**Hand-over: right-angle geared stepper actuator, 400 a year**

The customer is a gear and precision machining shop. It sells drives from a catalogue to small machine builders, who want one compact axis for indexing tables: stepper motor, drive, position feedback and right-angle gearhead in one unit.

**Performance**
- Ratio 20:1, to suit existing motion programs.
- 24 N m rated at low speed; 36 N m in short peaks from the load. 75 rpm when lightly loaded.
- Backlash 20 arc-min at most.
- Shaft load 1,550 N sideways, 14 mm above the mounting face, or 2,100 N along the shaft into the unit. Bearings to last 20,000 h at 75 rpm under either load alone.
- The tables are balanced, so nothing falls when power goes off.

**Fit**
- Machine face: four M5 on a 70 mm circle, 50 mm register. Shaft 16 mm with a 5 mm key.
- Motor joint to NEMA 23 with a 6.35 mm shaft, so that the motor can be exchanged.
- Room with the unit's own cables, users' plugs aside: 300 mm long, 100 mm wide, 100 mm below the mounting face. The machine's plate ends 50 mm from the output axis on the motor's side; past it there is 25 mm above the face.
- 4 kg at most.

**Electrical**
- Machine supply up to 75 V DC, 150 W.
- Users bring a 9-way D-sub serial lead, a 15-way D-sub signal lead, loose wires, and home and limit switches. No soldering.

**Surroundings**
- The gearhead meets dust and water jets (IP65). Motor and wiring sit dry behind a guard.
- Any mounting position, no relubrication.

**The shop's limits**
- It can cut internal teeth only by broaching, and only straight.
- It has no nitriding.

# The design

Heights are above the flat underside and x runs from the output axis toward the motor. The motor's axis lies at height 31 and the mounting face at 88.

**What the shaft and the motor must do**

1. **Motor size.** I take 90 % for the teeth and 0.1 N m of drag at the motor. The rated load then needs 24 / (20 × 0.9) + 0.1 = 1.43 N m. A NEMA 23 stepper holding 1.69 N m at 2 A per phase gives (1.69 − 0.1) × 20 × 0.9 = 28.6 N m. Peaks of 36 N m come from the load's inertia, so teeth and shaft must bear them; the motor needn't produce them.

2. **Turning the corner.** A 20:1 worm is the simplest layout. At about 70 % efficiency it would need 24 / 14 + 0.1 = 1.81 N m, more than the motor has. Planetary stages with a bevel pair stay within it.

3. **Where the bevels go.** The order is 4:1 planetary, 1:1 spiral bevels, 5:1 planetary.
   - Bevels at the output would carry all 36 N m. Here they see 36 / 5 = 7.2 N m, or 575 N at their mean radius of 12.5 mm.
   - Bevels next to the motor would be loaded least, but both planetary stages would then stand on the output axis. The input carrier alone is 25 mm long, and 88 + 25 = 113 mm breaks the 100 mm limit.

**Fitting 36 N m into a 62 mm frame**

4. **Teeth.** Both stages use module 0.6 with a 72-tooth ring.
   - Output: sun 18, three planets of 27. Input: sun 24, three planets of 24.
   - Helical teeth would run more quietly, but the rings can only be broached straight, so all are spur.
   - At 36 N m each output pin carries 36 / (3 × 0.0135) = 889 N, half at each mesh. The sun's teeth are stressed most: 444 / (9.9 × 0.6 × 0.31) ≈ 240 MPa in bending.
   - Planets and suns are 16MnCr5, case-hardened 0.15 mm deep, a quarter module. The rings are 42CrMo4, induction-hardened.

5. **Backlash.** Most spur teeth are thinned by 0.015 mm. Input planets are thinned by 0.045 mm, because different housings centre their carrier and their ring. At the output this gives about 9.7 arc-min from the last stage, 2.7 from the bevels and 3.2 from the first stage, 16 in all.

6. **Output bearings.** Two 35 × 55 × 10 angular contact bearings straddle the planets, back to back, and bear 42 mm apart.
   - The side load puts 1,550 × 57.3 / 42.5 = 2.09 kN on the upper one. With C = 10 kN that is about 24,000 h.
   - Side by side above the planets they would bear only 31 mm apart: 2.29 kN and about 18,500 h, which fails.
   - Thrust gives 0.87 × 2,100 = 1.83 kN, about 36,000 h.

7. **Output housing.** The ring gear is cut straight into a 42CrMo4 housing, and its ends are the bearings' shoulders. Flutes behind the four mounting holes give each M5 screw a flat seat of 10 mm. They leave only 1.5 mm of wall beside the bearing bores, one reason for steel. Angle housing, input housing and motor adapter are aluminium 6061, to save mass.

**A bevel mesh that can be set twice**

8. **Bevel pair.** It is bought, lapped as a set; 400 pairs a year don't justify a generating machine. Shims set the mesh.

9. **Hollow bevel shaft.** Pressing the gear on inside the housing would send the force through teeth or balls. Instead, gear and input carrier slide on by hand, and one M4 × 55 screw through the shaft draws both home. Undoing it lets the mesh be shimmed again.

10. **Motor coupling.** A collar closes the input sun's four jaws and a split bushing on the motor's shaft. Its screw is reached through a plugged hole in the adapter, so the motor can be exchanged.

**Oil in every position**

11. **Sealing and filling.** There are FKM lip seals at output and input, and O-rings at the three housing joints. A 5 mm gallery lets oil pass under the bevel bearings. About 40 ml of oil, and 16 ml of grease in whatever may stand above it, should serve every position; this is an estimate.

**Where the wires go**

12. **Drive.** The board sits behind the motor, where its encoder chip faces a magnet on the shaft's end. A milled finned heat sink closes the rear. The MOSFETs are 100 V types for the 75 V rail.

13. **Connectors.** The two D-subs alone need 39.1 + 30.8 = 70 mm, and the motor is 56.4 mm wide with its rear taken by fins. They go on a breakout board over the motor, with pluggable screw terminals and latching headers for the switches. A 2 mm aluminium bracket carries it, held by the upper two motor screws, with its front lip on a rubber trim and its tail on a rubber bumper.

14. **Cables.** A 7.5 mm bundle carries power and signals, a ten-way ribbon the serial lines. Neither crosses the joint, so neither flexes.

**Making 400 a year**

- Aluminium housings, adapter, motor bells and heat sink: milled. This number doesn't pay for casting dies.
- Output housing, input ring and input carrier: turned and broached. The housing's bearing seats are ground in line.
- Planets and suns: turned, hobbed, hardened; planets' bores honed, suns' seats ground.
- Shafts: turned, with their seats ground in one holding.
- Pilot ring (aluminium 7075), spacers, sleeve, bushing, collar and draw nut: turned.
- Drive shell: injection-moulded PC-ABS, 1.5 mm wall, 0.7° draft.
- Bracket: laser-cut and bent. Trim: cut from extruded channel. Thermal pad: laser-cut silicone sheet.
- Drive and breakout boards: FR4, etched and soldered.
- Bought: bearings, needles, pins, bevel pair, wound stator, rotor, seals, connectors.

**Assembly and service**

1. Build the sun shaft with its bearings and bevel; stand it in the angle housing.
2. Press the draw nut into the driving bevel and lower that into mesh. Push in the bevel shaft with its bearings; add shim and clip.
3. Fit the input carrier, draw the screw and check the mesh from above. Correct the shims, then refit with retaining compound.
4. Build the output stage, lower it over the sun and fix it with four M4 from below.
5. Warm the input housing, drop in its ring, add bearing, seal and sun, and screw it on. Fill and plug.
6. Fit bushing, collar and adapter, then the finished motor. Tighten the collar from the side.
7. Fit bracket, board and cables; test both ways.

**Check against the brief**

| Target | Verdict |
|---|---|
| Ratio 20:1 | Met: 4 × 5 |
| 24 N m rated | To be tested; 28.6 calculated |
| 36 N m peaks | To be tested; teeth about 240 MPa, output key about 205 MPa on the hub's side; a bevel key would see 7.2 / 0.0045 / (1.2 × 5) = 267 MPa if it carried all the torque, without help from press fit or compound |
| 75 rpm, lightly loaded | To be tested; motor at 1,500 rpm, with about a third of its torque |
| Backlash 20 arc-min | To be tested; about 16 calculated |
| 20,000 h, either shaft load | To be tested; about 24,000 and 36,000 h calculated, preload not counted. The side load leaves only 7 % of load for it, so the life with preload must be worked out before release |
| Machine face, shaft, NEMA 23 | Met: four 5.5 mm holes on a 70 mm circle, register 50 h7, shaft 16 k6 with a 5 mm key; motor holes 47.14 mm apart, pilot 38.1, shaft 6.35 |
| 300 × 100 mm, 100 below face | Met: about 255 × 82 with its own cables, 88 below |
| Plate to 50 mm, 25 mm above face beyond | Met: the first connector to rise above the face is 75 mm out; cables rise about 15 |
| 4 kg | Met: 3.3 kg, summed, not weighed |
| 75 V, 150 W | To be tested; sized for 2 A at 75 V, behind a 2.5 A fuse |
| Leads and switches without soldering | Met: 9-way socket, 15-way plug, 13 screw terminals, three latching headers |
| IP65 gearhead, any position, no relubrication | To be tested |
| 400 a year; straight broaching, no nitriding | Broaching and hardening met: both rings are straight and open at both ends, gears case- or induction-hardened. 400 a year not shown; the machining hours must be added up |

**Trade-offs and open points**
- Rated load uses 85 % of the motor's holding torque, so hard acceleration can lose steps. The encoder sees it, but the point stays open: I need the tables' inertia from the customer to set the steepest ramp.
- Both shaft loads together shorten bearing life.
- There is no brake, and the gears can be driven backward. A load that drives the axis for long needs a shunt regulator at the supply.
- The encoder is on the motor, so it doesn't see backlash.
- The bracket covers the oil plug.

design.py (build123d, millimetres) builds the pieces and their assembly, and ends with product, the parts list, where each made piece names the folder of its shop programs. Its other words: bodies: what moves as one, the first standing still; joins: how the copies of a body hold; joints: a tree, each at 0 in the pose drawn; couples: gears, screws, belts and cables; cables: drawn only; order: each copy with the way it comes from, and how far; show: about six seconds of the product at work; stands: false if it is held, hung or bolted down; mounted: what a wall, door or bench holds; planet: wheels on a carrier; in_place: wound, tied or threaded where it sits; yearly: how many are made in a year; spec: the ratings, loads, sizes and flows of such a product; drives: what moves each axis; tools: tool points with their payload. Part 1 of 3:

FILE: design.py
"""Right-angle geared stepper actuator: a 20:1 planetary and spiral bevel gearhead of frame 60, a NEMA 23 stepper
with its own drive and encoder, and a breakout board on a bent bracket. The output axis is z, the motor's lies along x."""
import math
from functools import cache

from build123d import *


# ---- Fits and small edges
SLIP = 0.04  # play of a pilot, off the shaft
TIGHT, PIN_TIGHT = 0.03, 0.02  # interference of a press fit, and of a planet's pin
PUSH = 0.02  # play of a hub or key that is pushed on by hand
HEX_PLAY = 0.1  # of the milled hexagon in its broached socket, off the shaft, so that it only drives; retaining compound fills it
LOCATE = 0.01  # play of the ground pilot that centres the input carrier, off the shaft
SEAT, SMALL_SEAT = 0.01, 0.009  # interference of a bearing on its shaft, and on one of 8, k5 to m5; the outer rings slide in, H6
LEAD = 0.3  # lead-in chamfer
REAM_STOCK, REAM_ROOM = 0.2, 0.6  # the drill before a reamer is this much thinner, and goes this much deeper
PITCH = {3: 0.5, 4: 0.7, 5: 0.8, 6: 1}
CLEAR = {3: 3.4, 4: 4.5}
HEAD_ROOM = {3: 6, 4: 7.5}
CORD, CORD_ROOM, GLAND_W = 1.5, 1.2, 2.1  # the O-rings are squeezed a fifth
SHIM_T = 0.5  # each shim is picked at assembly, in steps of 0.02 about this size

# ---- Gearhead frame
FRAME = 62
AXIS_Z = FRAME / 2
EDGE = 3  # chamfer along the black and gold housings
SPLIT_Z, FOOT_Z, FLANGE_Z, FACE_Z = 38, 45, 80, 88
GOLD_X, ADAPTER_X, MOTOR_X = 66, 93.5, 109.5

MODULE, PRESSURE_ANGLE, BACKLASH = 0.6, 20, 0.015  # off each tooth; with the bevels' and the needles' play, about 16 arc-min at the output
IN_PLANET_BACKLASH = 0.045  # off each tooth of an input planet, whose carrier and ring are centred by different housings
CASE, CASE_STOCK = 0.15, 0.03  # a quarter module deep, as thin as a nitrided skin; what is honed off it where needles or a seal run
RING_TEETH = 72
OUT_SUN_TEETH, OUT_PLANET_TEETH, OUT_FACE = 18, 27, 10  # 5:1
IN_SUN_TEETH, IN_PLANET_TEETH, IN_FACE = 24, 24, 9  # 4:1
OUT_RATIO, IN_RATIO = 1 + RING_TEETH / OUT_SUN_TEETH, 1 + RING_TEETH / IN_SUN_TEETH
OUT_ORBIT, IN_ORBIT = MODULE * (OUT_SUN_TEETH + OUT_PLANET_TEETH) / 2, MODULE * (IN_SUN_TEETH + IN_PLANET_TEETH) / 2
RING_TIP_D = MODULE * (RING_TEETH - 2)
PLANET_ANGLES = (0, 120, 240)
PIN_D, NEEDLE_D, NEEDLES, NEEDLE_PLAY, END_PLAY = 5, 1.5, 13, 0.008, 0.1  # the needles are picked by grade for this play
PLANET_BORE = PIN_D + 2 * NEEDLE_D + NEEDLE_PLAY
STAKE_R, STAKE_W, STAKE_DEPTH, STAKE_ARC = 3, 0.6, 0.32, 120  # a curved chisel each side of an output pin drives the metal over its chamfer
WASHER_D, WASHER_T = 10, 0.5
CARRIER_D, WINDOW_R = 41, 3.2
BEVEL_MODULE, BEVEL_TEETH, BEVEL_FACE, SPIRAL, BEVEL_BACKLASH = 1.5, 20, 7, 35, 0.06
BEVEL_FRONT, BEVEL_RIM = 11, 17.5  # from the apex
DRIVEN_BORE, DRIVEN_HUB_D, DRIVEN_BACK = 9, 18, 20
DRIVING_BORE, DRIVING_HUB_D, DRIVING_BACK = 10, 16, 22
BEVEL_KEY_W, BEVEL_KEY_L, BEVEL_KEY_SUNK = 3, 8, 1.8  # DIN 6885

# ---- Bearings and seals: bore, outside, width
MAIN_BEARING, FOOT_BEARING, NECK_BEARING = (35, 55, 10), (8, 22, 7), (10, 19, 5)
BEVEL_BEARING, INPUT_BEARING, MOTOR_BEARING = (12, 28, 8), (17, 26, 5), (8, 22, 7)
OUTPUT_SEAL, INPUT_SEAL = (25, 32, 4), (20, 28, 4)
# Clips: groove, thickness, free edge. They have no lugs, which would meet the bearings' other rings
MAIN_CLIP, BEVEL_CLIP, INPUT_CLIP = (33.9, 1.5, 38.5), (29.4, 1.2, 24.6), (27.2, 1.2, 22.4)
CLIP_PLAY, CLIP_LAND = 0.1, 1.2

# ---- Output housing
FLANGE_CORNER_D, FOOT_CORNER_D, WAIST_D = 82, 74, 70
MOUNT_CIRCLE, MOUNT_HOLE = 70, 5.5  # the machine's face: four M5 on PCD 70
FLUTE_R, FLUTE_END_R, FLUTE_TOP_R = 6, 2.5, 1  # the top leaves a flat seat of 10 for a mounting screw and its washer
EAR_EDGE = 0.5
FOOT_CIRCLE = 66
LOCK_CIRCLE, LOCK_ANGLES, LOCK_HEAD, LOCK_DEPTH, LOCK_RELIEF_D = 61.4, (120, 300), 3, 7.5, 4
FLUSH_X, FLUSH_Z, FLUSH_D, FLUSH_L = -11, 41.5, 3, 3  # a pin flush with the front; its hole is blind
# The main bearings stand back to back on the ends of the ring gear, so that they bear 42 apart; the shim under the upper clip sets their preload.
# With C of 10 kN they last over 20,000 h at 75 rpm under the rated side load or the rated thrust
SHAFT_Z, WINDOW_GAP = 47.5, 0.25
LOWER_BEARING_Z = SHAFT_Z + CLIP_LAND + MAIN_CLIP[1]
OUT_WINDOW_Z = LOWER_BEARING_Z + MAIN_BEARING[2] + WINDOW_GAP
OUT_WINDOW_H, OUT_WINDOW_W = OUT_FACE + 2 * WASHER_T, 21
UPPER_BEARING_Z = OUT_WINDOW_Z + OUT_WINDOW_H + WINDOW_GAP
UPPER_BEARING_TOP = UPPER_BEARING_Z + MAIN_BEARING[2]
UPPER_CLIP_TOP = UPPER_BEARING_TOP + SHIM_T + MAIN_CLIP[1]
OUT_RING_Z = (LOWER_BEARING_Z + MAIN_BEARING[2], UPPER_BEARING_Z)
# The angle housing's spigot enters the lower bearing's bore; its flat lets the cutter pass before the wall
SPIGOT_D, SPIGOT_TOP, SPIGOT_FLAT_X, SPIGOT_CORNER_R = MAIN_BEARING[1], SPLIT_Z + 3.5, 25, 3

# ---- Pilot ring and output shaft
PILOT_D, PILOT_Z, PILOT_BORE = 50, FACE_Z + 2.5, 27  # the machine's register, 50 h7
# The rim centres the ring, and the heads of the two lock screws hold it down on its step; the O-ring lies round its neck, in the upper bearing's bore
RIM_D, RIM_Z = 58, UPPER_BEARING_TOP + GLAND_W
GLAND_D, PILOT_RING_Z, PILOT_ROOM_D = MAIN_BEARING[1] - 2 * CORD_ROOM, UPPER_BEARING_TOP + 0.2, 43
OUTPUT_SEAL_Z = PILOT_Z - 1 - OUTPUT_SEAL[2]
SHAFT_D, SHOULDER_D, SHOULDER_Z, TIP_Z = 16, 21, FACE_Z + 3.5, 113.5  # 16 k6
CENTRE_TAP, CENTRE_DEPTH = 5, 12  # DIN 332 centre hole
KEY_W, KEY_L, KEY_SUNK, KEY_Z = 5, 16, 3, 102  # DIN 6885
OUT_PIN_L, SUN_ROOM_D = 30, 15

# ---- Angle housing
NOSE, NOSE_CORNER_D = 15, 80
WALL_X, WEB_X, WEB_Y, WEB_R = 31.5, 43, 21.5, 8
BEVEL_ROOM_D, FLOOR_Z, BEARING_RELIEF_D = 48, 2.5, 16
SHAFT_WAY_D, SHAFT_WAY_Z = 13, AXIS_Z - 0.3  # passes the bevel shaft with its key, and leaves a wall under the O-ring
FOOT_BEARING_Z = AXIS_Z - DRIVEN_BACK - SHIM_T - FOOT_BEARING[2]
FOOT_SCREW_Z, FOOT_SCREW_L = 24, 20
FRONT_BEARING_X, SPACER_L = 35, 3
REAR_BEARING_X = FRONT_BEARING_X + BEVEL_BEARING[2] + SPACER_L
CARRIER_X = REAR_BEARING_X + BEVEL_BEARING[2]
CARRIER_ROOM_D, CARRIER_ROOM_X = 44, CARRIER_X + 3.5
OIL_PLUG, OIL_AT, OIL_TAP, OIL_WAY = 6, (59.5, 12), 8, 16  # the gearhead is filled for life, before the bracket covers the plug
GALLERY_D, GALLERY_Z, GALLERY_L = 5, 12.5, 36  # lets the oil pass under the bevel shaft's bearings
CASE_TAP = 10  # depth of the housings' M4 threads

# ---- Sun shaft and bevel shaft
SUN_Z, SLEEVE_D, OVERHANG_D, FLANGE_D, HEX_AF = OUT_WINDOW_Z + WASHER_T, 12.6, 12, 15, 9
SUN_COLLAR_D, SUN_COLLAR_L, STEP_ROOM = 12, 1.2, 0.5  # neck bearing, sleeve and driven bevel are pressed up to the collar; the gear stays clear of the step
NECK_UNDER = 0.1  # a neck lies this far under the roots, on diameter, for the hob to run out
INNER_SPACER_D, OUTER_SPACER_BORE = 16, 24
BEVEL_CLIP_X = CARRIER_X + SHIM_T  # the shim before the bearings sets the mesh, the one behind them takes up the rest
# The driving bevel and the input carrier are pushed on by hand. One screw through the hollow shaft, into a nut that is pressed into the gear
# beforehand, draws the gear to its shoulder and the carrier against the bearings' inner rings; no assembly force passes teeth or balls
DRAW_NUT_D, DRAW_NUT_T, DRAW_NUT_IN, DRAW_GAP = 13, 1.3, 2, 0.2
DRAW_SCREW_L, DRAW_WASHER, DRAW_SEAT_D, DRAW_SEAT_X = 55, (4.3, 12, 1.6), 12.5, 61.6  # the longest screw's tip stays clear of the sun sleeve
CARRIER_GAP = 0.7  # behind each step of the shaft, so that the carrier clamps even the narrowest pair of bearings
HEAD_RECESS_D, HEAD_RECESS_L = 8, 2.4  # in the input sun, round that screw's head

# ---- Input stage
CARRIER_HUB_D, CARRIER_HUB_L, IN_PIN_L, CARRIER_BORE = INNER_SPACER_D, 7, 18, 17
CARRIER_PILOT_D, CARRIER_PILOT_END = BEVEL_BEARING[0], CARRIER_X + 3  # H7, bored in one holding with the pin holes
IN_WINDOW_X, IN_WINDOW_H, IN_WINDOW_W = 65, IN_FACE + 2 * WASHER_T, 19.5
CARRIER_END = CARRIER_X + CARRIER_HUB_L + IN_PIN_L
IN_SUN_X = IN_WINDOW_X + WASHER_T
RING_SEAT_D = 50
RING_X, RING_END, RING_D = GOLD_X - 3, GOLD_X + 10, RING_SEAT_D + 2 * TIGHT  # it stays tight in warm aluminium
RING_PIN_D, RING_PIN_L, RING_PIN_IN, RING_PIN_X = 3, 6, 1, GOLD_X + 5
RING_SLOT_W, RING_SLOT_DEPTH = RING_PIN_D + 0.1, RING_PIN_IN + 0.2  # runs the ring's whole length and slides over the pin
INPUT_BEARING_X = 83
INPUT_SEAL_X = ADAPTER_X - INPUT_SEAL[2]
COLLET_D, COLLET_X, COLLET_END, COLLET_BORE, BORE_X = 12, 96, 107, 9, 88.5
LAND_END, COLLAR_STOP_D, JAW_NECK_D, JAW_NECK_L = 93, 13, 11.4, 3  # the four jaws bend at their necks, where the collar stands free of them
SLIT_W, SLIT_L, BUSHING_L, BUSHING_SLIT = 1, 13.5, COLLET_END - BORE_X, 1.5
COLLAR_D, COLLAR_W, COLLAR_SCREW_Y, COLLAR_SEAT = 28, 11, 9.5, 4
GOLD_SCREW_SUNK, GOLD_SCREW_L, GOLD_SPIGOT_L = 6, 30, 2
ADAPTER_SCREW_AT, ADAPTER_SCREW_SUNK, ADAPTER_SCREW_L = (14, 22.5), 4.5, 20
ACCESS_D, ACCESS_X = 6, COLLET_X + COLLAR_W / 2
ADAPTER_CORNER_R, ADAPTER_EDGE = 3.5, 0.8

# ---- Motor: NEMA 23 face, shaft and pilot
NEMA, NEMA_HOLES, NEMA_HOLE_D, NEMA_PILOT_D, NEMA_PILOT_L = 56.4, 47.14, 5, 38.1, 1.6
MOTOR_SHAFT_D, MOTOR_SHAFT_L, FLAT_DEPTH, FLAT_L = 6.35, 20.6, 0.5, 15
EAR_T, EAR_R, MOTOR_SCREW_L = 4.8, 4, 14
COLLAR_SCREW_L = MOTOR_SCREW_L  # one length for both; its tip swings inside its head's circle
LOBE, NOTCH_R, LOBE_R = 18, 5, 2.2  # half a flat, the flute between two flats, their edges
STATOR_X, STATOR_END, STACK_MARK_D = 119.5, 171, 0.6  # the laminations are stacked on a notch in each flat
ROTOR_D, AIR_GAP, ROTOR_TEETH, TOOTH_DEPTH = 34, 0.15, 50, 0.7
STATOR_BORE = ROTOR_D + 2 * AIR_GAP
POLES, POLE_TEETH, POLE_W, SHOE_D, SLOT_D = 8, 6, 6, 37.6, 48
COIL_FROM, COIL_TO, COIL_T, LINER = 19.4, 22.6, 3.2, 0.5
ROTOR_X, STACKS, SEGMENT_L, MAGNET_L, MAGNET_D, ROTOR_HUB_D = 122, 3, 6.5, 1.5, 28, 11
ROTOR_BORE, ROTOR_LAND = 8.5, 4  # the rotor passes over the rear bearing's seat and is pressed onto a land under each of its ends
COIL_ROOM_D, COIL_ROOM_L, BELL_SPIGOT_L = 48.2, 4.5, 1.5
MOTOR_FRONT_BEARING_X, MOTOR_REAR_BEARING_X, WAVE_ROOM = 112, STATOR_END - BELL_SPIGOT_L, 1.6
SHAFT_COLLAR_D, FRONT_HOLE_D = 10, 10
TIE_AT, TIE_L, TIE_TAP = (23.4, 13.3), 65, 7.5
BELL_END, BELL_INSET, LEAD_SLOT_W = 178, 1.9, 8
POST_AT, POST_D, POST_TAP, SINK_SCREW_L = (21.5, -11.5), 6, 5.3, 12
ENCODER_MAGNET, MOTOR_SHAFT_END = (6, 2.5), 181

# ---- Drive: shell, board and heat sink
BULGE_X, SHELL_END, BULGE_Y, BULGE_R, BULGE_EDGE_R = 159, 187.5, 46.5, 8, 3
SHELL_WALL, DRAFT = 1.5, 0.7
BOSS_AT, BOSS_R, BOSS_TIP_R, BOSS_TIP_X, BOSS_HOLE_D, BOSS_HOLE_L = (33, 20.2), 3.9, 1.2, 171.5, 2.3, 6.6
PCB_T, DRIVE_BOARD_X, BOARD_INSET, BOARD_HOLE_D = 1.6, 183.6, 2.1, 3.2
DRIVE_BOARD_BACK = DRIVE_BOARD_X + PCB_T
PAD_AT, PAD_SIZE, PAD_T, PAD_ROOM = (-23.5, -4), (14, 18), 1, 0.8  # behind the bridges, squeezed a fifth
SINK_BASE_END, FIN_END, OUTER_FIN_END, FIN_T, FIN_PITCH = 191, 208, 200, 2.4, 6.75
FIN_REACH = (30, 30, 40, 27)  # toward the bulge, from the middle fin outward
LUG_H, FIN_ROOT_X, FIN_CORNER_R = 17, 197, 2.1  # the solid corners beside the bundle; where the outer fins' gap ends
POWER_PORT, SERIAL_PORT, COIL_PORT = (-39.5, 0), (13, FIN_PITCH), (-35.5, -10.5)  # across and above the motor's axis
PORT_PLAY, PORT_CORNER_R = 0.7, 2

# ---- Bracket and breakout board
SHEET, BEND_R, DECK_Z, DECK_W = 2, 2, 73, 62
DECK_X, DECK_END, DECK_CHAMFER = 64.5, 164, 2.5
LIP_X, LIP_W, LIP_Z = 58, 52, 64
LEG_X, LEG_W, LEG_Z, LEG_R = MOTOR_X + EAR_T, 12, 50.5, 4
NECK_W, NECK_X, TAIL_X = 31.4, 111, 139
TRIM_WALL = 1.6
BUMPER_AT, BUMPER_D, BUMPER_TIP_D, BUMPER_H = (152, -6), 24, 21, 12
STANDOFF_L, STANDOFF_AF, STANDOFF_SHANK = 7, 6, 5.4
BOARD_X, BOARD_Y, BOARD_L, BOARD_W, BOARD_R = 63.5, -20, 100, 51, 5
BOARD_Z = DECK_Z + STANDOFF_L
BOARD_TOP = BOARD_Z + PCB_T
STANDOFFS = [(x, y) for x in (70.5, 157) for y in (-12.3, 26.5)]

# ---- Connectors
TAIL_D, TAIL_HOLE, TAIL_L = 0.8, 1, 3
TERMINAL_HOLE, BOARD_LOCK_HOLE = 1.2, 3.2  # for the terminals' square pins, and for the D-subs' board locks
DSUB_PITCH, DSUB_ROWS, DSUB_H, DSUB_DEPTH, DSUB_FLANGE_T, DSUB_SHROUD_L = 2.77, 2.84, 12.5, 12.3, 0.8, 6
DSUB = {9: (30.8, 25, 16.3, 7.9), 15: (39.1, 33.3, 25.3, 8.4)}  # IEC 60807 shells E and A: flange, posts, and the D that mates, which is a socket's outside and a plug's inside
DSUB_CORNER_R, DSUB_SHEET = 2.6, 0.5
DSUB_WALL, DSUB_TAILS_Y, DSUB_POST_D, DSUB_ROOT_R = 2.5, 9.1, 4.75, 0.9
DSUB_PIN_D, DSUB_PIN_IN = 1, 3  # the plug's contacts sit this deep in its body
STRAP_W, STRAP_T, STRAP_RIVET_D = 5, 0.5, 3.6  # the steel angle from each jack post to its board lock
DIMPLES, DIMPLE_PITCH, DIMPLE_D = 4, 5, 1.6  # along the plug's shroud
TERMINAL_PITCH, TERMINAL_BASE, TERMINAL_TOP, TERMINAL_FLOOR, TERMINAL_POST = 3.81, (7.25, 9.2), 20, 2.5, 1.4
LATCH_PITCH, LATCH_BODY = 2.54, (15, 12.5, 5.3)
BOX_HEADER, GRID_HEADER, IDC_HEADER = (15.7, 5.6, 6), (10.7, 6.4, 6.4), (20.3, 8.9, 9)
COIL_HEADER, TRANSITION, FUSE = (12.4, 5.8, 7), (18, 6, 5.6), (8.5, 4, 9)
HEADER_WALL = 0.8
DSUB9_AT, DSUB15_AT = (91, BOARD_Y - 0.3), (130.8, BOARD_Y - 0.3)
TERMINALS_AT = {5: (109.6, 5.5), 6: (140, 27.2), 2: (144.8, 5.5)}
LATCHES_AT = [(82.8 + 17 * k, 15.8) for k in range(3)]
BOX_AT, TRANSITION_AT, BUNDLE_PORT_AT, FUSE_AT = (72.2, -2.4), (156.5, 1), (154.6, 16.5), (131, 13)
BUNDLE_TURN = -90  # its header opens toward the rear
RIBBON_Z, RIBBON_GRIP = 3.8, 4  # its height in the connector; how far it reaches in
BUNDLE_D, BOOT_R, BOOT_TURN, RIBBON_PITCH, RIBBON_WAYS = 7.5, 6.5, 55, 1.27, 10
RIBBON_T, RIBBON_WEB = 1, 0.88  # over a core, and between two

# ---- The middle of each cable: place, heading and, for the ribbon, the way across it
RIBBON_WAY = [((172, 1, 87.5), (1, 0, -0.1), (0.1, 1, 0.3)), ((188, 0, 80.5), (0.7, -0.15, -0.7), (0.55, 0.7, 0.45)), ((202, -5, 66), (0.6, -0.3, -0.75), (0.8, 0.2, 0.55)),
              ((205, -1, 62), (-0.1, 1, -0.05), (0.85, 0.1, 0.5)), ((203, 20, 65), (0, 1, 0), (0.95, 0, 0.3)), ((212, 31, 57), (0.6, 0, -0.8), (0.8, -0.3, 0.5)),
              ((221, 20, 44), (0.1, -0.6, -0.8), (0.5, -0.7, 0.5)), ((210, 13, 37.8), (-1, -0.1, 0), (0, -1, 0))]
BUNDLE_WAY = [((198, -41, 66), (0.3, 0.3, 0.9)), ((207, -22, 88), (0, 0.7, 0.7)), ((195, 5, 98.5), (-0.65, 0.75, -0.15)), ((183, 14.5, 91), (-0.8, 0.25, -0.55))]

UP = (Align.CENTER, Align.CENTER, Align.MIN)
DOWN = (Align.CENTER, Align.CENTER, Align.MAX)
FLIP = Rot(180, 0, 0)


# ======== Sketches and features that several pieces share

def polar(r, angle):
    return r * math.cos(math.radians(angle)), r * math.sin(math.radians(angle))


def corners(circle):
    return [polar(circle / 2, 45 + 90 * k) for k in range(4)]


def mirrored(x, y):
    return [(x, y), (-x, y), (-x, -y), (x, -y)]


def pinwheel(x, y):
    return [(x, y), (-y, x), (-x, -y), (y, -x)]


def grid(columns, rows, pitch):
    return [((i - (columns - 1) / 2) * pitch, (j - (rows - 1) / 2) * pitch) for i in range(columns) for j in range(rows)]


def tip_d(teeth):
    return MODULE * (teeth + 2)


def root_d(teeth):
    return MODULE * (teeth - 2.5)


def contour(start, rows, bore=False):
    """(radius, height over start) along a shaft or a bore, from rows of (diameter, where it ends[, chamfer of its open edges, or of each])."""
    way, points, z0 = -1 if bore else 1, [], 0
    for k, (d, end, *own) in enumerate(rows):
        z1, ends = end - start, []
        for other, size in zip((k - 1, k + 1), (own or [LEAD]) * 2):
            step = way * (d - rows[other][0]) / 2 if 0 <= other < len(rows) else math.inf
            ends.append(min(size, step / 2) if d and step > 0.25 else 0)
        points += [(d / 2 - way * ends[0], z0)] * bool(ends[0]) + [(d / 2, z0 + ends[0]), (d / 2, z1 - ends[1])] + [(d / 2 - way * ends[1], z1)] * bool(ends[1])
        z0 = z1
    return points


def half_section(outside, inside=None):
    with BuildSketch(Plane.XZ) as section:
        Polygon(*outside, *(inside or [(0, outside[0][1]), (0, outside[-1][1])])[::-1], align=None)
    return section.sketch


def sleeve(bore, outside, length, chamfer=LEAD):
    return contour(0, [(outside, length, chamfer)]), contour(0, [(bore, length, chamfer)], bore=True)


@cache
def blind_hole(d, depth, core, core_depth):
    """Down from z = 0: a tapped or reamed length, then the drill's own, ending in its point."""
    with BuildPart() as hole:
        Cylinder(d / 2, depth, align=DOWN)
        Cylinder(core / 2, core_depth, align=DOWN)
        with Locations((0, 0, -core_depth)):
            Cone(0, core / 2, core / 2 * math.tan(math.radians(20)), align=DOWN)
    return hole.part


def tapped(size, depth):
    return blind_hole(size, depth, size - PITCH[size], depth + 2 * PITCH[size])


def reamed(d, depth):
    return blind_hole(d, depth, round(d - REAM_STOCK, 1), depth + REAM_ROOM)


def involute(angle):
    return math.tan(angle) - angle


def flank_angle(r, pitch_r, thickness, pressure=PRESSURE_ANGLE):
    """Half the angle that a tooth spans at radius r."""
    pressure = math.radians(pressure)
    return thickness / 2 / pitch_r + involute(pressure) - involute(math.acos(min(1, pitch_r * math.cos(pressure) / r)))


def teeth_sketch(teeth, radii, thickness):
    """Involute teeth through the three radii, the first on +x."""
    flank = [(r, math.degrees(flank_angle(r, MODULE * teeth / 2, thickness))) for r in radii]
    with BuildSketch() as wheel:
        with BuildLine():
            for k in range(teeth):
                rising, falling, following = ([polar(r, 360 * n / teeth + way * a) for r, a in flank] for n, way in ((k, -1), (k, 1), (k + 1, -1)))
                ThreePointArc(*rising)
                Line(rising[-1], falling[-1])
                ThreePointArc(*falling[::-1])
                Line(falling[0], following[0])
        make_face()
    return wheel.sketch


@cache
def spur(teeth, backlash=BACKLASH):
    return teeth_sketch(teeth, (root_d(teeth) / 2, MODULE * (teeth - 0.3) / 2, tip_d(teeth) / 2), math.pi * MODULE / 2 - backlash)


@cache
def ring_gaps():
    """The hole in a ring gear."""
    return teeth_sketch(RING_TEETH, (RING_TIP_D / 2, MODULE * RING_TEETH / 2, MODULE * (RING_TEETH + 2.5) / 2), math.pi * MODULE / 2 + BACKLASH)


def toothed_ring(d, depth, teeth, angles=None):
    """The slots between a stepper's fine teeth, from diameter d to depth both inward and outward (its sign doesn't matter)."""
    width = math.pi * d / teeth * 0.55
    with BuildSketch() as slots:
        for angle in angles or [360 * k / teeth for k in range(teeth)]:
            with Locations(Pos(*polar(d / 2, angle)) * Rot(0, 0, angle)):
                Rectangle(2 * abs(depth), width)
    return slots.sketch


def keyseat(width, length, floor, z):
    """A closed keyseat on +x, about height z."""
    with BuildSketch(Plane.YZ.offset(floor)) as seat:
        with Locations((0, z)):
            SlotOverall(length, width, rotation=90)
    return seat.sketch


def windows(width, height, z):
    """A carrier's three windows, each from the axis outward."""
    with BuildSketch(*[Plane((0, 0, z + height / 2), x_dir=polar(1, a + 90), z_dir=polar(1, a)) for a in PLANET_ANGLES]) as holes:
        RectangleRounded(width, height, WINDOW_R)
    return holes.sketch


def chamfered_square():
    with BuildSketch() as square:
        Rectangle(FRAME, FRAME)
        chamfer(square.vertices(), EDGE)
    return square.sketch


def rounded_outline(points):
    """A polygon from (x, y, corner radius)."""
    with BuildSketch() as outline:
        Polygon(*[p[:2] for p in points], align=None)
        for x, y, r in points:
            if r > 0:
                fillet(outline.vertices().sort_by_distance((x, y, 0))[0], r)
    return outline.sketch


@cache
def motor_outline(inset=0.0, bulge=False):
    """The motor's section: four flats with a flute between each two. With bulge, the flat on -x runs out over the drive."""
    far, near, points = NEMA / 2 - inset, LOBE - inset, []
    for k in range(4):
        out, edge = (BULGE_Y - inset, BULGE_R - inset) if bulge and k == 2 else (far, max(LOBE_R - inset, 0.6))
        points += [(*pinwheel(x, y)[k], r) for x, y, r in ((out, -near, edge), (out, near, edge), (near, near, NOTCH_R + inset))]
    return rounded_outline(points)


# ======== Output stage

OUTPUT_HOUSING = (
    contour(SPLIT_Z, [(FOOT_CORNER_D, FOOT_Z, 0), (WAIST_D, FLANGE_Z), (FLANGE_CORNER_D, FACE_Z, EAR_EDGE)]),
    contour(SPLIT_Z, [(SPIGOT_D + 2 * GLAND_W, SPLIT_Z + CORD_ROOM, 0), (MAIN_BEARING[1], OUT_RING_Z[0]), (RING_TIP_D - 0.2, OUT_RING_Z[1], 0),
                      (MAIN_BEARING[1], RIM_Z, 0.4), (RIM_D, FACE_Z)], bore=True))


def make_output_housing():
    foot, flange, face = FOOT_Z - SPLIT_Z, FLANGE_Z - SPLIT_Z, FACE_Z - SPLIT_Z
    with BuildPart() as flute:
        Cylinder(FLUTE_R, flange - foot, align=UP)
        fillet(flute.edges().group_by(Axis.Z)[0], FLUTE_END_R)
        fillet(flute.edges().group_by(Axis.Z)[-1], FLUTE_TOP_R)
    with BuildPart() as housing:
        revolve(half_section(*OUTPUT_HOUSING), Axis.Z)
        Box(FRAME, FRAME, face, align=UP, mode=Mode.INTERSECT)
        with Locations([(x, y, foot) for x, y in corners(MOUNT_CIRCLE)]):
            add(flute.part, mode=Mode.SUBTRACT)
        with Locations([(x, y, flange - 1) for x, y in corners(MOUNT_CIRCLE)]):
            Cylinder(MOUNT_HOLE / 2, face - flange + 1, align=UP, mode=Mode.SUBTRACT)
        with Locations(corners(FOOT_CIRCLE)):
            Cylinder(4 / 2, foot + FLUTE_END_R, align=UP, mode=Mode.SUBTRACT)
        with Locations([(*polar(LOCK_CIRCLE / 2, a), face) for a in LOCK_ANGLES]):
            Cylinder(HEAD_ROOM[3] / 2, LOCK_HEAD, align=DOWN, mode=Mode.SUBTRACT)
            Cylinder(LOCK_RELIEF_D / 2, FACE_Z - RIM_Z, align=DOWN, mode=Mode.SUBTRACT)
            add(tapped(3, LOCK_HEAD + LOCK_DEPTH), mode=Mode.SUBTRACT)
        with Locations(Plane.XZ.offset(FRAME / 2) * Pos(FLUSH_X, FLUSH_Z - SPLIT_Z)):
            add(reamed(FLUSH_D - TIGHT, FLUSH_L), mode=Mode.SUBTRACT)
        extrude(Pos(0, 0, OUT_RING_Z[0] - SPLIT_Z) * ring_gaps(), OUT_RING_Z[1] - OUT_RING_Z[0], dir=(0, 0, 1), mode=Mode.SUBTRACT)
    return housing.part


PILOT_RING = (
    contour(PILOT_RING_Z, [(GLAND_D, RIM_Z), (RIM_D - SLIP, FACE_Z, 0.2), (PILOT_D - 0.01, PILOT_Z, 0.4)]),
    contour(PILOT_RING_Z, [(PILOT_ROOM_D, OUTPUT_SEAL_Z - 0.1), (OUTPUT_SEAL[1], OUTPUT_SEAL_Z + OUTPUT_SEAL[2], 0.5), (PILOT_BORE, PILOT_Z)], bore=True))


def make_pilot_ring():
    with BuildPart() as ring:
        revolve(half_section(*PILOT_RING), Axis.Z)
        with Locations([(*polar(LOCK_CIRCLE / 2, a), FACE_Z - PILOT_RING_Z) for a in LOCK_ANGLES]):  # ledges for the lock screws' heads
            Cylinder(HEAD_ROOM[3] / 2, LOCK_HEAD, align=DOWN, mode=Mode.SUBTRACT)
    return ring.part


JOURNAL_D, NECK_TOP = MAIN_BEARING[0] + SEAT, SHAFT_Z + NECK_BEARING[2]
OUTPUT_SHAFT = (
    contour(SHAFT_Z, [(JOURNAL_D, SHAFT_Z + CLIP_LAND, LEAD, 0), (MAIN_CLIP[0], LOWER_BEARING_Z + CLIP_PLAY), (JOURNAL_D, OUT_WINDOW_Z + WINDOW_GAP, 0),
                      (CARRIER_D, OUT_WINDOW_Z + OUT_WINDOW_H - WINDOW_GAP), (JOURNAL_D, UPPER_CLIP_TOP - MAIN_CLIP[1] - CLIP_PLAY, 0), (MAIN_CLIP[0], UPPER_CLIP_TOP),
                      (JOURNAL_D, UPPER_CLIP_TOP + CLIP_LAND, 0, LEAD), (OUTPUT_SEAL[0], PILOT_Z - 0.2, 0.5), (SHOULDER_D, SHOULDER_Z), (SHAFT_D, TIP_Z, 0.6)]),
    contour(SHAFT_Z, [(NECK_BEARING[1], NECK_TOP + SHIM_T), (SUN_ROOM_D, OUT_WINDOW_Z + OUT_WINDOW_H + 0.5), (0, TIP_Z)], bore=True))


def output_shaft_blank():
    """Shaft and planet carrier in one."""
    with BuildPart() as shaft:
        revolve(half_section(*OUTPUT_SHAFT), Axis.Z)
        for window in windows(OUT_WINDOW_W, OUT_WINDOW_H, OUT_WINDOW_Z - SHAFT_Z).faces():
            extrude(window, CARRIER_D, mode=Mode.SUBTRACT)
        with Locations([Pos(*polar(OUT_ORBIT, a)) * FLIP for a in PLANET_ANGLES]):
            add(reamed(PIN_D - PIN_TIGHT, OUT_PIN_L), mode=Mode.SUBTRACT)
        extrude(keyseat(KEY_W - TIGHT, KEY_L, SHAFT_D / 2 - KEY_SUNK, KEY_Z - SHAFT_Z), KEY_W, mode=Mode.SUBTRACT)
        with Locations((0, 0, TIP_Z - SHAFT_Z)):
            add(tapped(CENTRE_TAP, CENTRE_DEPTH), mode=Mode.SUBTRACT)
            Cone(0, CENTRE_TAP / 2 + 0.5, CENTRE_TAP / 2 + 0.5, align=DOWN, mode=Mode.SUBTRACT)
    return shaft.part


def chisel_arc(*points):
    with BuildPart() as arc:
        with BuildSketch(Plane.XZ):
            Polygon(*points, align=None)
        revolve(axis=Axis.Z, revolution_arc=STAKE_ARC)
    return arc.part


def make_output_shaft():
    """Staked over its three pins, which stand right above the driving bevel."""
    r, lip = PIN_D / 2, PIN_D / 10
    lug = chisel_arc((r - lip, 0), (r, lip), (STAKE_R, 0))
    mark = chisel_arc((STAKE_R - STAKE_W / 2, 0), (STAKE_R, STAKE_DEPTH), (STAKE_R + STAKE_W / 2, 0))
    with BuildPart() as shaft:
        add(output_shaft_blank())
        with Locations([Pos(*polar(OUT_ORBIT, a)) * Rot(0, 0, a + side - STAKE_ARC / 2) for a in PLANET_ANGLES for side in (90, 270)]):
            add(lug)
            add(mark, mode=Mode.SUBTRACT)
    return shaft.part


def planet_blank(teeth, face):
    return contour(0, [(tip_d(teeth), face - END_PLAY, 0)]), contour(0, [(PLANET_BORE, face - END_PLAY)], bore=True)


def planet(teeth, face, backlash=BACKLASH):
    with BuildPart() as wheel:
        extrude(spur(teeth, backlash), face - END_PLAY, dir=(0, 0, 1))
        revolve(half_section(planet_blank(teeth, face)[1]), Axis.Z, mode=Mode.SUBTRACT)
    return wheel.part


def make_output_planet():
    return planet(OUT_PLANET_TEETH, OUT_FACE)


SUN_SHAFT = contour(FOOT_BEARING_Z, [(FOOT_BEARING[0] + SMALL_SEAT, AXIS_Z - DRIVEN_BACK), (DRIVEN_BORE + TIGHT, AXIS_Z - BEVEL_FRONT + STEP_ROOM), (NECK_BEARING[0] + SEAT, NECK_TOP, 0.2),
                                     (SUN_COLLAR_D, NECK_TOP + SUN_COLLAR_L, 0.1, 0.5), (root_d(OUT_SUN_TEETH) - NECK_UNDER, SUN_Z), (tip_d(OUT_SUN_TEETH), SUN_Z + OUT_FACE, 0)])
DRIVEN_KEY_Z = AXIS_Z - (BEVEL_FRONT + DRIVEN_BACK) / 2


def make_sun_shaft():
    with BuildPart() as shaft:
        revolve(half_section(SUN_SHAFT), Axis.Z)
        with Locations((0, 0, SUN_Z - FOOT_BEARING_Z)):
            Cylinder(tip_d(OUT_SUN_TEETH), OUT_FACE, align=UP, mode=Mode.SUBTRACT)
        extrude(Pos(0, 0, SUN_Z - FOOT_BEARING_Z) * spur(OUT_SUN_TEETH), OUT_FACE, dir=(0, 0, 1))
        extrude(keyseat(BEVEL_KEY_W, BEVEL_KEY_L, DRIVEN_BORE / 2 - BEVEL_KEY_SUNK, DRIVEN_KEY_Z - FOOT_BEARING_Z), BEVEL_KEY_W, mode=Mode.SUBTRACT)
    return shaft.part


SUN_SLEEVE = sleeve(NECK_BEARING[0] + 0.1, SLEEVE_D, SHAFT_Z - AXIS_Z + BEVEL_FRONT, 0.2)
INNER_SPACER = sleeve(BEVEL_BEARING[0] + 0.1, INNER_SPACER_D, SPACER_L)
OUTER_SPACER = sleeve(OUTER_SPACER_BORE, BEVEL_BEARING[1] - 0.1, SPACER_L)


def revolved(*contours):
    with BuildPart() as piece:
        revolve(half_section(*contours), Axis.Z)
    return piece.part


def make_sun_sleeve():
    return revolved(*SUN_SLEEVE)


# ======== Bevel stage

def step_outline():
    """The angle housing's low end in plan: all that lies before the wall and its slanting webs."""
    out = FRAME / 2 + 2
    run = WEB_X + (WEB_X - WALL_X) * 2 / (FRAME / 2 - WEB_Y)
    return rounded_outline([(-out, -out, 0), (run, -out, 0), (WALL_X, -WEB_Y, WEB_R), (WALL_X, WEB_Y, WEB_R), (run, out, 0), (-out, out, 0)])


def angle_outline():
    with BuildSketch() as plan:
        Rectangle(FRAME, FRAME)
        Circle(NOSE_CORNER_D / 2, mode=Mode.INTERSECT)
        Rectangle(GOLD_X, FRAME, align=(Align.MIN, Align.CENTER))
    return plan.sketch


def spigot_outline():
    with BuildSketch() as plan:
        Circle((SPIGOT_D - SLIP) / 2)
        with Locations((SPIGOT_FLAT_X, 0)):
            Rectangle(SPIGOT_D, SPIGOT_D, align=(Align.MIN, Align.CENTER), mode=Mode.SUBTRACT)
        fillet(plan.vertices().group_by(Axis.X)[-1], SPIGOT_CORNER_R)
    return plan.sketch


UPRIGHT_BORE = contour(0, [(0, FLOOR_Z), (BEARING_RELIEF_D, FOOT_BEARING_Z, 0), (FOOT_BEARING[1], FOOT_BEARING_Z + FOOT_BEARING[2]),
                           (BEVEL_ROOM_D, SPIGOT_TOP, 0)], bore=True)[2:]
LEVEL_BORE = contour(0, [(0, FRONT_BEARING_X - 1.5), (OUTER_SPACER_BORE - 2, FRONT_BEARING_X - SHIM_T, 0), (BEVEL_BEARING[1], BEVEL_CLIP_X - CLIP_PLAY, 0),
                         (BEVEL_CLIP[0], BEVEL_CLIP_X + BEVEL_CLIP[1]), (BEVEL_BEARING[1], CARRIER_ROOM_X, 0, LEAD), (CARRIER_ROOM_D, RING_X - 0.2, 0),
                         (RING_D + PUSH, GOLD_X)], bore=True)[2:]


def make_angle_housing():
    half = FRAME / 2
    with BuildPart() as corner_cones:
        with Locations((0, 0, SPLIT_Z)):
            Box(half + 1, FRAME + 2, EDGE, align=(Align.MAX, Align.CENTER, Align.MAX))
            Cone(NOSE_CORNER_D / 2, NOSE_CORNER_D / 2 - EDGE, EDGE, align=DOWN, mode=Mode.SUBTRACT)
    with BuildPart() as bevel_bore:
        revolve(half_section(LEVEL_BORE), Axis.Z)
    with BuildPart() as housing:
        extrude(angle_outline(), FRAME)
        extrude(level(-half) * chamfered_square(), half + GOLD_X, dir=(1, 0, 0), mode=Mode.INTERSECT)
        extrude(Pos(0, 0, SPLIT_Z) * step_outline(), FRAME, dir=(0, 0, 1), mode=Mode.SUBTRACT)
        add(corner_cones.part, mode=Mode.SUBTRACT)
        with BuildSketch(Plane.XZ):
            Polygon((-half - 1, NOSE + 1), (-half - 1, -1), (NOSE - half + 1, -1), align=None)
        extrude(amount=FRAME, both=True, mode=Mode.SUBTRACT)
        extrude(Pos(0, 0, SPLIT_Z) * spigot_outline(), SPIGOT_TOP - SPLIT_Z, dir=(0, 0, 1))
        chamfer(housing.edges().filter_by_position(Axis.Z, SPIGOT_TOP, SPIGOT_TOP), 0.5)
        revolve(half_section(UPRIGHT_BORE), Axis.Z, mode=Mode.SUBTRACT)
        with Locations(level(0)):
            add(bevel_bore.part, mode=Mode.SUBTRACT)
            with Locations((0, SHAFT_WAY_Z - AXIS_Z)):
                Cylinder(SHAFT_WAY_D / 2, FRONT_BEARING_X, align=UP, mode=Mode.SUBTRACT)
        with Locations(corners(FOOT_CIRCLE)):
            Cylinder(CLEAR[4] / 2, SPLIT_Z, align=UP, mode=Mode.SUBTRACT)
            Cylinder(HEAD_ROOM[4] / 2, FOOT_SCREW_Z, align=UP, mode=Mode.SUBTRACT)
        with Locations([level(GOLD_X) * Pos(p) for p in corners(MOUNT_CIRCLE)]):
            add(tapped(4, CASE_TAP), mode=Mode.SUBTRACT)
        with Locations((*OIL_AT, FRAME)):
            add(blind_hole(OIL_PLUG, OIL_TAP, OIL_PLUG - PITCH[OIL_PLUG], OIL_WAY), mode=Mode.SUBTRACT)
        with Locations(level(CARRIER_ROOM_X) * Pos(0, GALLERY_Z - AXIS_Z)):
            add(blind_hole(GALLERY_D, GALLERY_L, GALLERY_D, GALLERY_L), mode=Mode.SUBTRACT)
    return housing.part


def bevel_gear(hand, phase, bore, hub, back):
    """One wheel of the lapped spiral mitre pair, with its apex at the origin and its hub toward +z."""
    cone, lean = BEVEL_MODULE * BEVEL_TEETH / math.sqrt(2), math.sqrt(0.5)
    small = 1 - BEVEL_FACE / cone
    addendum, dedendum = 0.85 * BEVEL_MODULE, 1.04 * BEVEL_MODULE
    pressure = math.degrees(math.atan(math.tan(math.radians(PRESSURE_ANGLE)) / math.cos(math.radians(SPIRAL))))
    tip = ((cone + addendum) * lean, (cone - addendum) * lean)
    gap = [(h, math.pi * BEVEL_MODULE / 2 / cone - flank_angle(cone + h, cone, (math.pi * BEVEL_MODULE - BEVEL_BACKLASH) / 2, pressure)) for h in (-dedendum, 0, addendum + 0.3)]
    sections = []
    for k in range(5):
        size = small - 0.04 + (1.08 - small) * k / 4
        twist = phase + hand * math.degrees(math.tan(math.radians(SPIRAL)) / lean * math.log(2 * size / (1 + small)))
        plane = Plane((*polar(size * cone * lean, twist), size * cone * lean), x_dir=polar(1, twist + 90), z_dir=(*polar(1, twist), 1))
        right = [(size * (cone + h) * a, -size * (h - (cone + h) * a * a / 2)) for h, a in gap]
        left = [(-x, y) for x, y in right]
        with BuildSketch(plane) as section:
            with BuildLine():
                ThreePointArc(*right)
                Line(right[-1], left[-1])
                ThreePointArc(*left[::-1])
                Line(left[0], right[0])
            make_face()
        sections.append(section.sketch.face())
    with BuildPart() as space:
        loft(sections)
    with BuildPart() as wheel:
        outside = [(small * 2 * cone * lean - BEVEL_FRONT, BEVEL_FRONT), (small * tip[0], small * tip[1]), tip, (2 * cone * lean - BEVEL_RIM, BEVEL_RIM),
                   (hub / 2, BEVEL_RIM), (hub / 2, back - 0.5), (hub / 2 - 0.5, back)]
        revolve(half_section(outside, [(r, z + BEVEL_FRONT) for r, z in contour(BEVEL_FRONT, [(bore, back)], bore=True)]), Axis.Z)
        with PolarLocations(0, BEVEL_TEETH):
            add(space.part, mode=Mode.SUBTRACT)
        Box(bore / 2 + BEVEL_KEY_W - BEVEL_KEY_SUNK + 0.2, BEVEL_KEY_W + PUSH, 2 * back, align=(Align.MIN, Align.CENTER, Align.MIN), mode=Mode.SUBTRACT)
    return wheel.part


def make_driving_bevel():
    return bevel_gear(-1, 0, DRIVING_BORE, DRIVING_HUB_D, DRIVING_BACK)


def make_driven_bevel():
    return bevel_gear(1, 180 / BEVEL_TEETH, DRIVEN_BORE, DRIVEN_HUB_D, DRIVEN_BACK)


BEVEL_SHAFT_X, HEX_X, HEX_END = BEVEL_FRONT + DRAW_NUT_IN + DRAW_GAP, CARRIER_PILOT_END - CARRIER_GAP, DRAW_SEAT_X - CARRIER_GAP
DRIVING_KEY_X = DRIVING_BACK - LEAD - BEVEL_KEY_L / 2
BEVEL_SHAFT = (contour(BEVEL_SHAFT_X, [(DRIVING_BORE - PUSH, DRIVING_BACK), (OVERHANG_D, FRONT_BEARING_X - 1, 0.1), (FLANGE_D, FRONT_BEARING_X, 0.2),
                                       (BEVEL_BEARING[0] + SEAT, CARRIER_X - CARRIER_GAP), (CARRIER_PILOT_D - LOCATE, HEX_X), (HEX_AF + 1.3, HEX_END, 0.6)]),
               contour(BEVEL_SHAFT_X, [(CLEAR[4], HEX_END, 0)], bore=True))


def make_bevel_shaft():
    with BuildPart() as shaft:
        revolve(half_section(*BEVEL_SHAFT), Axis.Z)
        with BuildSketch(Plane.XY.offset(HEX_X - BEVEL_SHAFT_X)):
            Circle(BEVEL_BEARING[0])
            RegularPolygon((HEX_AF - HEX_PLAY) / 2, 6, major_radius=False, mode=Mode.SUBTRACT)
        extrude(amount=HEX_END - HEX_X, mode=Mode.SUBTRACT)
        extrude(keyseat(BEVEL_KEY_W - PIN_TIGHT, BEVEL_KEY_L, DRIVING_BORE / 2 - BEVEL_KEY_SUNK, DRIVING_KEY_X - BEVEL_SHAFT_X), BEVEL_KEY_W, mode=Mode.SUBTRACT)
    return shaft.part


DRAW_NUT_X = BEVEL_FRONT - DRAW_NUT_T
DRAW_NUT = (contour(DRAW_NUT_X, [(DRAW_NUT_D, BEVEL_FRONT, 0), (DRIVING_BORE + TIGHT, BEVEL_FRONT + DRAW_NUT_IN)]),
            contour(DRAW_NUT_X, [(4, BEVEL_FRONT + DRAW_NUT_IN, 0)], bore=True))


def make_draw_nut():
    return revolved(*DRAW_NUT)


def make_inner_spacer():
    return revolved(*INNER_SPACER)


def make_outer_spacer():
    return revolved(*OUTER_SPACER)


# ======== Input stage

INPUT_CARRIER = (contour(CARRIER_X, [(CARRIER_HUB_D, CARRIER_X + CARRIER_HUB_L), (CARRIER_D, CARRIER_END)]),
                 contour(CARRIER_X, [(CARRIER_PILOT_D, CARRIER_PILOT_END), (HEX_AF - 0.1, DRAW_SEAT_X, 0), (DRAW_SEAT_D, IN_WINDOW_X, 0), (CARRIER_BORE, CARRIER_END)], bore=True))


def hexagon():
    with BuildSketch() as socket:
        RegularPolygon(HEX_AF / 2, 6, major_radius=False)
    return socket.sketch


def make_input_carrier():
    with BuildPart() as carrier:
        revolve(half_section(*INPUT_CARRIER), Axis.Z)
        extrude(hexagon(), DRAW_SEAT_X - CARRIER_X, mode=Mode.SUBTRACT)
        for window in windows(IN_WINDOW_W, IN_WINDOW_H, IN_WINDOW_X - CARRIER_X).faces():
            extrude(window, CARRIER_D, mode=Mode.SUBTRACT)
        with Locations([polar(IN_ORBIT, a) for a in PLANET_ANGLES]):
            Hole((PIN_D - PIN_TIGHT) / 2)
    return carrier.part


def make_input_planet():
    return planet(IN_PLANET_TEETH, IN_FACE, IN_PLANET_BACKLASH)


INPUT_RING = contour(RING_X, [(RING_D, RING_END, 0.5)]), contour(RING_X, [(RING_TIP_D - 0.2, RING_END, 0)], bore=True)


def make_input_ring():
    with BuildPart() as ring:
        revolve(half_section(*INPUT_RING), Axis.Z)
        extrude(ring_gaps(), RING_END - RING_X, dir=(0, 0, 1), mode=Mode.SUBTRACT)
        with Locations((0, RING_SLOT_DEPTH - RING_SEAT_D / 2)):
            Box(RING_SLOT_W, RING_PIN_L, RING_END - RING_X, align=(Align.CENTER, Align.MAX, Align.MIN), mode=Mode.SUBTRACT)
    return ring.part

INPUT_SUN = (contour(IN_SUN_X, [(tip_d(IN_SUN_TEETH), IN_SUN_X + IN_FACE, 0), (root_d(IN_SUN_TEETH) - NECK_UNDER, INPUT_BEARING_X),
                                (INPUT_BEARING[0] + SEAT, INPUT_BEARING_X + INPUT_BEARING[2]), (INPUT_SEAL[0], LAND_END, 0.5), (COLLAR_STOP_D, COLLET_X, 0),
                                (JAW_NECK_D, COLLET_X + JAW_NECK_L), (COLLET_D, COLLET_END, 0, LEAD)]),
             contour(IN_SUN_X, [(0, BORE_X), (COLLET_BORE, COLLET_END)], bore=True))


def make_input_sun():
    """Pinion and cross-slit hub in one."""
    with BuildPart() as sun:
        revolve(half_section(*INPUT_SUN), Axis.Z)
        Cylinder(tip_d(IN_SUN_TEETH), IN_FACE, align=UP, mode=Mode.SUBTRACT)
        extrude(spur(IN_SUN_TEETH), IN_FACE, dir=(0, 0, 1))
        Cylinder(HEAD_RECESS_D / 2, HEAD_RECESS_L, align=UP, mode=Mode.SUBTRACT)
        with Locations((0, 0, COLLET_END - IN_SUN_X)):
            Box(SLIT_W, 2 * COLLET_D, SLIT_L, align=DOWN, mode=Mode.SUBTRACT)
            Box(2 * COLLET_D, SLIT_W, SLIT_L, align=DOWN, mode=Mode.SUBTRACT)
    return sun.part


BUSHING = sleeve(MOTOR_SHAFT_D, COLLET_BORE, BUSHING_L, 0.2)
COLLAR = sleeve(COLLET_D, COLLAR_D, COLLAR_W)


def make_split_bushing():
    with BuildPart() as bushing:
        revolve(half_section(*BUSHING), Axis.Z)
        Box(BUSHING_SLIT, COLLET_BORE, BUSHING_L, align=(Align.CENTER, Align.MIN, Align.MIN), mode=Mode.SUBTRACT)
    return bushing.part


def collar_notch():
    """The seat of the screw's head, open to the rim."""
    with BuildSketch() as notch:
        with Locations((COLLAR_SCREW_Y + COLLAR_D / 8, COLLAR_W / 2)):
            SlotCenterToCenter(COLLAR_D / 4, HEAD_ROOM[4])
    return notch.sketch


def make_clamp_collar():
    with BuildPart() as collar:
        revolve(half_section(*COLLAR), Axis.Z)
        Box(SLIT_W, COLLAR_D, COLLAR_W, align=(Align.CENTER, Align.MIN, Align.MIN), mode=Mode.SUBTRACT)
        with Locations(Plane.YZ * Pos(COLLAR_SCREW_Y, COLLAR_W / 2)):
            Cylinder(4 / 2, COLLAR_D, align=DOWN, mode=Mode.SUBTRACT)
            Cylinder(CLEAR[4] / 2, COLLAR_D, align=UP, mode=Mode.SUBTRACT)
        extrude(Plane.YZ.offset(COLLAR_SEAT) * collar_notch(), COLLAR_D, mode=Mode.SUBTRACT)
    return collar.part


GOLD_L = ADAPTER_X - GOLD_X
INPUT_BORE = contour(GOLD_X, [(RING_SEAT_D + 2 * GLAND_W, GOLD_X + CORD_ROOM, 0), (RING_SEAT_D, RING_END), (CARRIER_ROOM_D, CARRIER_END + 1, 0),
                              (INPUT_BEARING[1], INPUT_BEARING_X - INPUT_CLIP[1] - CLIP_PLAY, LEAD, 0), (INPUT_CLIP[0], INPUT_BEARING_X),
                              (INPUT_BEARING[1], INPUT_BEARING_X + INPUT_BEARING[2], 0), (INPUT_SEAL[0] + 3, INPUT_SEAL_X, 0), (INPUT_SEAL[1], ADAPTER_X + GOLD_SPIGOT_L)], bore=True)


def make_input_housing():
    with BuildPart() as housing:
        extrude(chamfered_square(), GOLD_L)
        with Locations((0, 0, GOLD_L)):
            Cylinder((NEMA_PILOT_D - SLIP) / 2, GOLD_SPIGOT_L, align=UP)
        chamfer(housing.edges().group_by(Axis.Z)[-1], LEAD)
        revolve(half_section(INPUT_BORE), Axis.Z, mode=Mode.SUBTRACT)
        with Locations([(x, y, GOLD_L) for x, y in corners(MOUNT_CIRCLE)]):
            CounterBoreHole(CLEAR[4] / 2, HEAD_ROOM[4] / 2, GOLD_SCREW_SUNK)
        with Locations([(x, y, GOLD_L) for x, y in mirrored(*ADAPTER_SCREW_AT)]):
            add(tapped(4, CASE_TAP), mode=Mode.SUBTRACT)
        with Locations(Plane.XZ * Pos(0, RING_PIN_X - GOLD_X)):
            Cylinder((RING_PIN_D - TIGHT) / 2, FRAME, align=UP, mode=Mode.SUBTRACT)
    return housing.part


ADAPTER_L = MOTOR_X - ADAPTER_X
NEMA_CORNERS = mirrored(NEMA_HOLES / 2, NEMA_HOLES / 2)


def adapter_outline():
    with BuildSketch() as square:
        RectangleRounded(FRAME, FRAME, ADAPTER_CORNER_R)
    return square.sketch


def make_motor_adapter():
    with BuildPart() as adapter:
        extrude(adapter_outline(), ADAPTER_L)
        chamfer(adapter.edges().group_by(Axis.Z)[-1], ADAPTER_EDGE)
        revolve(half_section(contour(0, [(NEMA_PILOT_D, ADAPTER_L)], bore=True)), Axis.Z, mode=Mode.SUBTRACT)
        with Locations(NEMA_CORNERS):
            Hole(4 / 2)
        with Locations([(x, y, ADAPTER_L) for x, y in mirrored(*ADAPTER_SCREW_AT)]):
            CounterBoreHole(CLEAR[4] / 2, HEAD_ROOM[4] / 2, ADAPTER_SCREW_SUNK)
        with Locations(Plane.YZ * Pos(COLLAR_SCREW_Y, ACCESS_X - ADAPTER_X)):
            Cylinder(ACCESS_D / 2, FRAME, align=UP, mode=Mode.SUBTRACT)
    return adapter.part


# ======== Motor

FRONT_BELL_L, STATOR_L, REAR_BELL_L = STATOR_X - MOTOR_X, STATOR_END - STATOR_X, BELL_END - STATOR_END
BELL_SPIGOT_D = STATOR_BORE - SLIP


def flange_outline():
    with BuildSketch() as square:
        RectangleRounded(NEMA, NEMA, EAR_R)
    return square.sketch


def make_front_bell():
    floor = MOTOR_FRONT_BEARING_X - WAVE_ROOM - MOTOR_X
    with BuildPart() as bell:
        extrude(flange_outline(), EAR_T)
        extrude(motor_outline(), FRONT_BELL_L, dir=(0, 0, 1))
        Cylinder((NEMA_PILOT_D - SLIP) / 2, NEMA_PILOT_L, align=DOWN)
        with Locations((0, 0, FRONT_BELL_L - COIL_ROOM_L)):
            Cylinder(COIL_ROOM_D / 2, COIL_ROOM_L, align=UP, mode=Mode.SUBTRACT)
            Cylinder(BELL_SPIGOT_D / 2, COIL_ROOM_L + BELL_SPIGOT_L, align=UP)
        with Locations((0, 0, floor)):
            Cylinder(MOTOR_BEARING[1] / 2, STATOR_L, align=UP, mode=Mode.SUBTRACT)
        chamfer(bell.edges().group_by(Axis.Z)[-1] + bell.edges().group_by(Axis.Z)[0], LEAD)
        Hole(FRONT_HOLE_D / 2)
        with Locations(NEMA_CORNERS):
            Hole(NEMA_HOLE_D / 2)
        with Locations([(x, y, FRONT_BELL_L) for x, y in pinwheel(*TIE_AT)]):
            add(tapped(3, TIE_TAP), mode=Mode.SUBTRACT)
    return bell.part


def make_rear_bell():
    post_top = DRIVE_BOARD_X - STATOR_END
    with BuildPart() as bell:
        extrude(motor_outline(BELL_INSET), REAR_BELL_L, dir=(0, 0, 1))
        Cylinder(COIL_ROOM_D / 2, COIL_ROOM_L, align=UP, mode=Mode.SUBTRACT)
        with Locations((-COIL_ROOM_D / 2, 0)):
            Box(LEAD_SLOT_W, LEAD_SLOT_W, COIL_ROOM_L, align=UP, mode=Mode.SUBTRACT)
        with Locations((0, 0, -BELL_SPIGOT_L)):
            Cylinder(BELL_SPIGOT_D / 2, COIL_ROOM_L + BELL_SPIGOT_L, align=UP)
            Cylinder(MOTOR_BEARING[1] / 2, MOTOR_BEARING[2], align=UP, mode=Mode.SUBTRACT)
        chamfer(bell.edges().group_by(Axis.Z)[0], LEAD)
        Hole(BEARING_RELIEF_D / 2)
        with Locations(pinwheel(*TIE_AT)):
            Hole(CLEAR[3] / 2)
        with Locations([(x, y, post_top) for x, y in pinwheel(*POST_AT)]):
            Cylinder(POST_D / 2, post_top - REAR_BELL_L, align=DOWN)
            add(tapped(3, POST_TAP), mode=Mode.SUBTRACT)
    return bell.part


def make_stator():
    """The laminated stack: eight poles of six teeth."""
    step = 360 / ROTOR_TEETH
    with BuildPart() as stack:
        with BuildSketch():
            add(motor_outline())
            Circle(SLOT_D / 2, mode=Mode.SUBTRACT)
            Circle(SHOE_D / 2)
            with PolarLocations(0, POLES):
                Rectangle(SLOT_D / 2 + 1, POLE_W, align=(Align.MIN, Align.CENTER))
            Circle(STATOR_BORE / 2, mode=Mode.SUBTRACT)
            with PolarLocations(STATOR_BORE / 2 + 1, POLES, start_angle=180 / POLES):
                Rectangle(3, 1.8, mode=Mode.SUBTRACT)
            add(toothed_ring(STATOR_BORE, TOOTH_DEPTH, ROTOR_TEETH, [360 * p / POLES + step * (k - POLE_TEETH / 2 + 1) for p in range(POLES) for k in range(POLE_TEETH - 1)]), mode=Mode.SUBTRACT)
            with Locations(pinwheel(*TIE_AT)):
                Circle(CLEAR[3] / 2, mode=Mode.SUBTRACT)
            with PolarLocations(NEMA / 2, 4):
                Circle(STACK_MARK_D / 2, mode=Mode.SUBTRACT)
        extrude(amount=STATOR_L)
    return stack.part


def make_coil():
    """About the middle of its pole, on +x."""
    with BuildPart() as coil:
        with BuildSketch(Plane.YZ.offset(COIL_FROM)):
            RectangleRounded(POLE_W + 2 * (LINER + COIL_T), STATOR_L + 2 * (LINER + COIL_T), COIL_T + 0.4)
            Rectangle(POLE_W + 2 * LINER, STATOR_L + 2 * LINER, mode=Mode.SUBTRACT)
        extrude(amount=COIL_TO - COIL_FROM)
    return coil.part


def make_slot_insulator():
    """Lies on an end of the stack, under the coils."""
    with BuildPart() as frame:
        Cylinder(SLOT_D / 2, COIL_T, align=UP)
        with BuildSketch():
            RegularPolygon(COIL_TO, POLES, major_radius=False, rotation=180 / POLES)
            Circle(SLOT_D / 2 - 0.4, mode=Mode.INTERSECT)
        extrude(amount=COIL_T, mode=Mode.SUBTRACT)
        with PolarLocations(COIL_FROM, POLES):
            Box(COIL_TO - COIL_FROM + 0.5, POLE_W + 2 * LINER, LINER, align=(Align.MIN, Align.CENTER, Align.MIN))
            Box(0.8, 2 * POLE_W, COIL_T, align=(Align.MAX, Align.CENTER, Align.MIN))
        with PolarLocations(COIL_TO + 0.5, 2):  # the leads pass here
            with Locations((0, 0, 1)):
                Box(3, LEAD_SLOT_W, COIL_T, align=UP, mode=Mode.SUBTRACT)
    return frame.part


SEGMENT_PITCH = SEGMENT_L + MAGNET_L


def make_rotor():
    """Three pairs of toothed segments on a hub; north and south segments stand half a pitch apart."""
    with BuildSketch() as lamination:
        Circle(ROTOR_D / 2)
        add(toothed_ring(ROTOR_D, -TOOTH_DEPTH, ROTOR_TEETH), mode=Mode.SUBTRACT)
    with BuildPart() as rotor:
        Cylinder(ROTOR_HUB_D / 2, MOTOR_REAR_BEARING_X - ROTOR_X, align=UP)
        for k in range(2 * STACKS):
            extrude(Pos(0, 0, k * SEGMENT_PITCH) * Rot(0, 0, (k + 1) // 2 % 2 * 180 / ROTOR_TEETH) * lamination.sketch, SEGMENT_L, dir=(0, 0, 1))
        Hole(ROTOR_BORE / 2)
    return rotor.part


MOTOR_TIP_X = MOTOR_X - MOTOR_SHAFT_L
